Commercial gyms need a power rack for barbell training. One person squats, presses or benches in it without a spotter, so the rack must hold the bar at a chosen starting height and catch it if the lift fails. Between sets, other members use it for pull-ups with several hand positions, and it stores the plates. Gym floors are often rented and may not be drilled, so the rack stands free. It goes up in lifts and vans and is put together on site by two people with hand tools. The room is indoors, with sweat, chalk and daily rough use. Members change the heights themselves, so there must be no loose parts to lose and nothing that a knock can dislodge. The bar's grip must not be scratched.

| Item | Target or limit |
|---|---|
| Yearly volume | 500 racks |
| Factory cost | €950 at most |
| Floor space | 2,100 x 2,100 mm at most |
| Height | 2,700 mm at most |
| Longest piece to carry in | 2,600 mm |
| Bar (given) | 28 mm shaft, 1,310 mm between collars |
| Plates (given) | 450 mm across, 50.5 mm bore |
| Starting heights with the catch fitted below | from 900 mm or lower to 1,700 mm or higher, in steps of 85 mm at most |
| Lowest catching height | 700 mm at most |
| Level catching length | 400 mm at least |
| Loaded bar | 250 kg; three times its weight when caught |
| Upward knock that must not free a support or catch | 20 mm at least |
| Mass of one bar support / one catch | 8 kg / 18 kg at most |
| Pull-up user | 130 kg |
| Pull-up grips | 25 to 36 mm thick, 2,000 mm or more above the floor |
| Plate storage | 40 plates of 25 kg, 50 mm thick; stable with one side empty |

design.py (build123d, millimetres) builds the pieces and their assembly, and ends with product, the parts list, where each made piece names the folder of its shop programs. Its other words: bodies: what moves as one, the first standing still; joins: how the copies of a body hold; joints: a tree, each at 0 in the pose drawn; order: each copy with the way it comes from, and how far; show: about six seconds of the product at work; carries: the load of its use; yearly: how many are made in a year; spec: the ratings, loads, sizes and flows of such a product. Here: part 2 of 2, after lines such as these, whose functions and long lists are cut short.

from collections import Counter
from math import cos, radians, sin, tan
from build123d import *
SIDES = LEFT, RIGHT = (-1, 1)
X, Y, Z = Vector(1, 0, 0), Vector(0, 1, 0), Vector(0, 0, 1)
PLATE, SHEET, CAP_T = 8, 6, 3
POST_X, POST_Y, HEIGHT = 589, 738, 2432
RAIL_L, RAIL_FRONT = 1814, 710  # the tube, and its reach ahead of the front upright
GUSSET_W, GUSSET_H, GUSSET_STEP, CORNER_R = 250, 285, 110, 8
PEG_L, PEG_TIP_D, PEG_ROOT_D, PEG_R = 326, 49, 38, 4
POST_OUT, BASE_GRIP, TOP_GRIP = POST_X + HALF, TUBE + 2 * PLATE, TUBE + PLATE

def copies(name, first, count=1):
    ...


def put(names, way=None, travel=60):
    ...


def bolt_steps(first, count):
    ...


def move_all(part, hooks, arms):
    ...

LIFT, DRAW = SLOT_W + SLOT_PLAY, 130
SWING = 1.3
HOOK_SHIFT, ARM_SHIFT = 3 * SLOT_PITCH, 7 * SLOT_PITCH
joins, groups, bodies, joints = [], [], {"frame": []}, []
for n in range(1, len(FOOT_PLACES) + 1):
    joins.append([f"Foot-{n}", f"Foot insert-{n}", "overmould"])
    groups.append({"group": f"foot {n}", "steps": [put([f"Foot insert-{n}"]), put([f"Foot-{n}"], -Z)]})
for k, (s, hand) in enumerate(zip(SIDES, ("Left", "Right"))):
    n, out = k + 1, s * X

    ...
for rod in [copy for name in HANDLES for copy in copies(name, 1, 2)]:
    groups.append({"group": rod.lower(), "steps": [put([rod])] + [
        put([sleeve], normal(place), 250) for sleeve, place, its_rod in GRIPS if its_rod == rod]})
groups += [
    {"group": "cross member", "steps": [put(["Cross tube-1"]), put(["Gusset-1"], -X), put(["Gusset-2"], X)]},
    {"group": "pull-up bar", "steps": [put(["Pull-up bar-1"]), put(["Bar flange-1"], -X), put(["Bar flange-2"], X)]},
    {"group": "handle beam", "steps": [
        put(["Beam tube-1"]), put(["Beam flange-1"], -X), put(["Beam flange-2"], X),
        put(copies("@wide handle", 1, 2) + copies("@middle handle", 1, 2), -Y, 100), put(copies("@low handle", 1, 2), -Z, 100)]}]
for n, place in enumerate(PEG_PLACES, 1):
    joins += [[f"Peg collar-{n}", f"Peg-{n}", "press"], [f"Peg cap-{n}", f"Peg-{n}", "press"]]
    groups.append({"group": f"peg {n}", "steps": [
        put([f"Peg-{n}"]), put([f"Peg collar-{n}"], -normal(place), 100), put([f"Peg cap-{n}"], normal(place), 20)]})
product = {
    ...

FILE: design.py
    "order": [
        *groups,  # each weldment is coated before its screwed and pressed pieces go on
        put(["@cross member"]), put(["@rail 1"], -X), put(["@rail 2"], X),
        put(copies("Gusset", 3, 2), -X), put(copies("Gusset", 5, 2), X), put(["Inner gusset-1"], X), put(["Inner gusset-2"], -X),
        *bolt_steps(0, 8),  # all nuts stay loose until the frame stands
        put(["@upright 1", "@upright 2"] + copies("Rear upright", 1, 2), Z, GUSSET_H), *bolt_steps(8, 8),
        put(["@side member 1", "@side member 2"], Z, GUSSET_H), *bolt_steps(16, 8),
        put(["@pull-up bar", "@handle beam"], Z, 350), *bolt_steps(24, 8),
        *[step for k, s in enumerate(SIDES) for step in (
            put([f"@peg {4 * k + i}" for i in (1, 2, 3, 4)], s * X, 80), put(copies("Peg nut", 4 * k + 1, 4), -s * X))],
        *[{"put": [f"@{hand} {kind}"], "path": [[0, 0, LIFT], [-s * DRAW, 0, 0]]} for kind in ("arm", "hook") for s, hand in zip(SIDES, ("left", "right"))],
    ],
    "show": [move_all("slide", LIFT, LIFT), move_all("turn", SWING, SWING), move_all("slide", HOOK_SHIFT + LIFT, ARM_SHIFT + LIFT),
             move_all("turn", 0, 0), move_all("slide", HOOK_SHIFT, ARM_SHIFT)],
    # A 300 kg bar on the hooks, three times its weight as the arms catch it, a user on bar and handles, and a peg full of plates
    "carries": [{"on": copies("Seat pad", 1, 2), "newtons": 3000}, {"on": copies("Arm pad", 1, 2), "newtons": 9000},
                {"on": ["Pull-up bar-1"], "newtons": 1500}, {"on": copies("Long grip", 1, 2), "newtons": 1500},
                {"on": ["Peg-1"], "newtons": 1600}],
    "spec": {"size": [2 * (POST_OUT + PEG_L), RAIL_L + 2 * CAP_T, HEIGHT]},
}
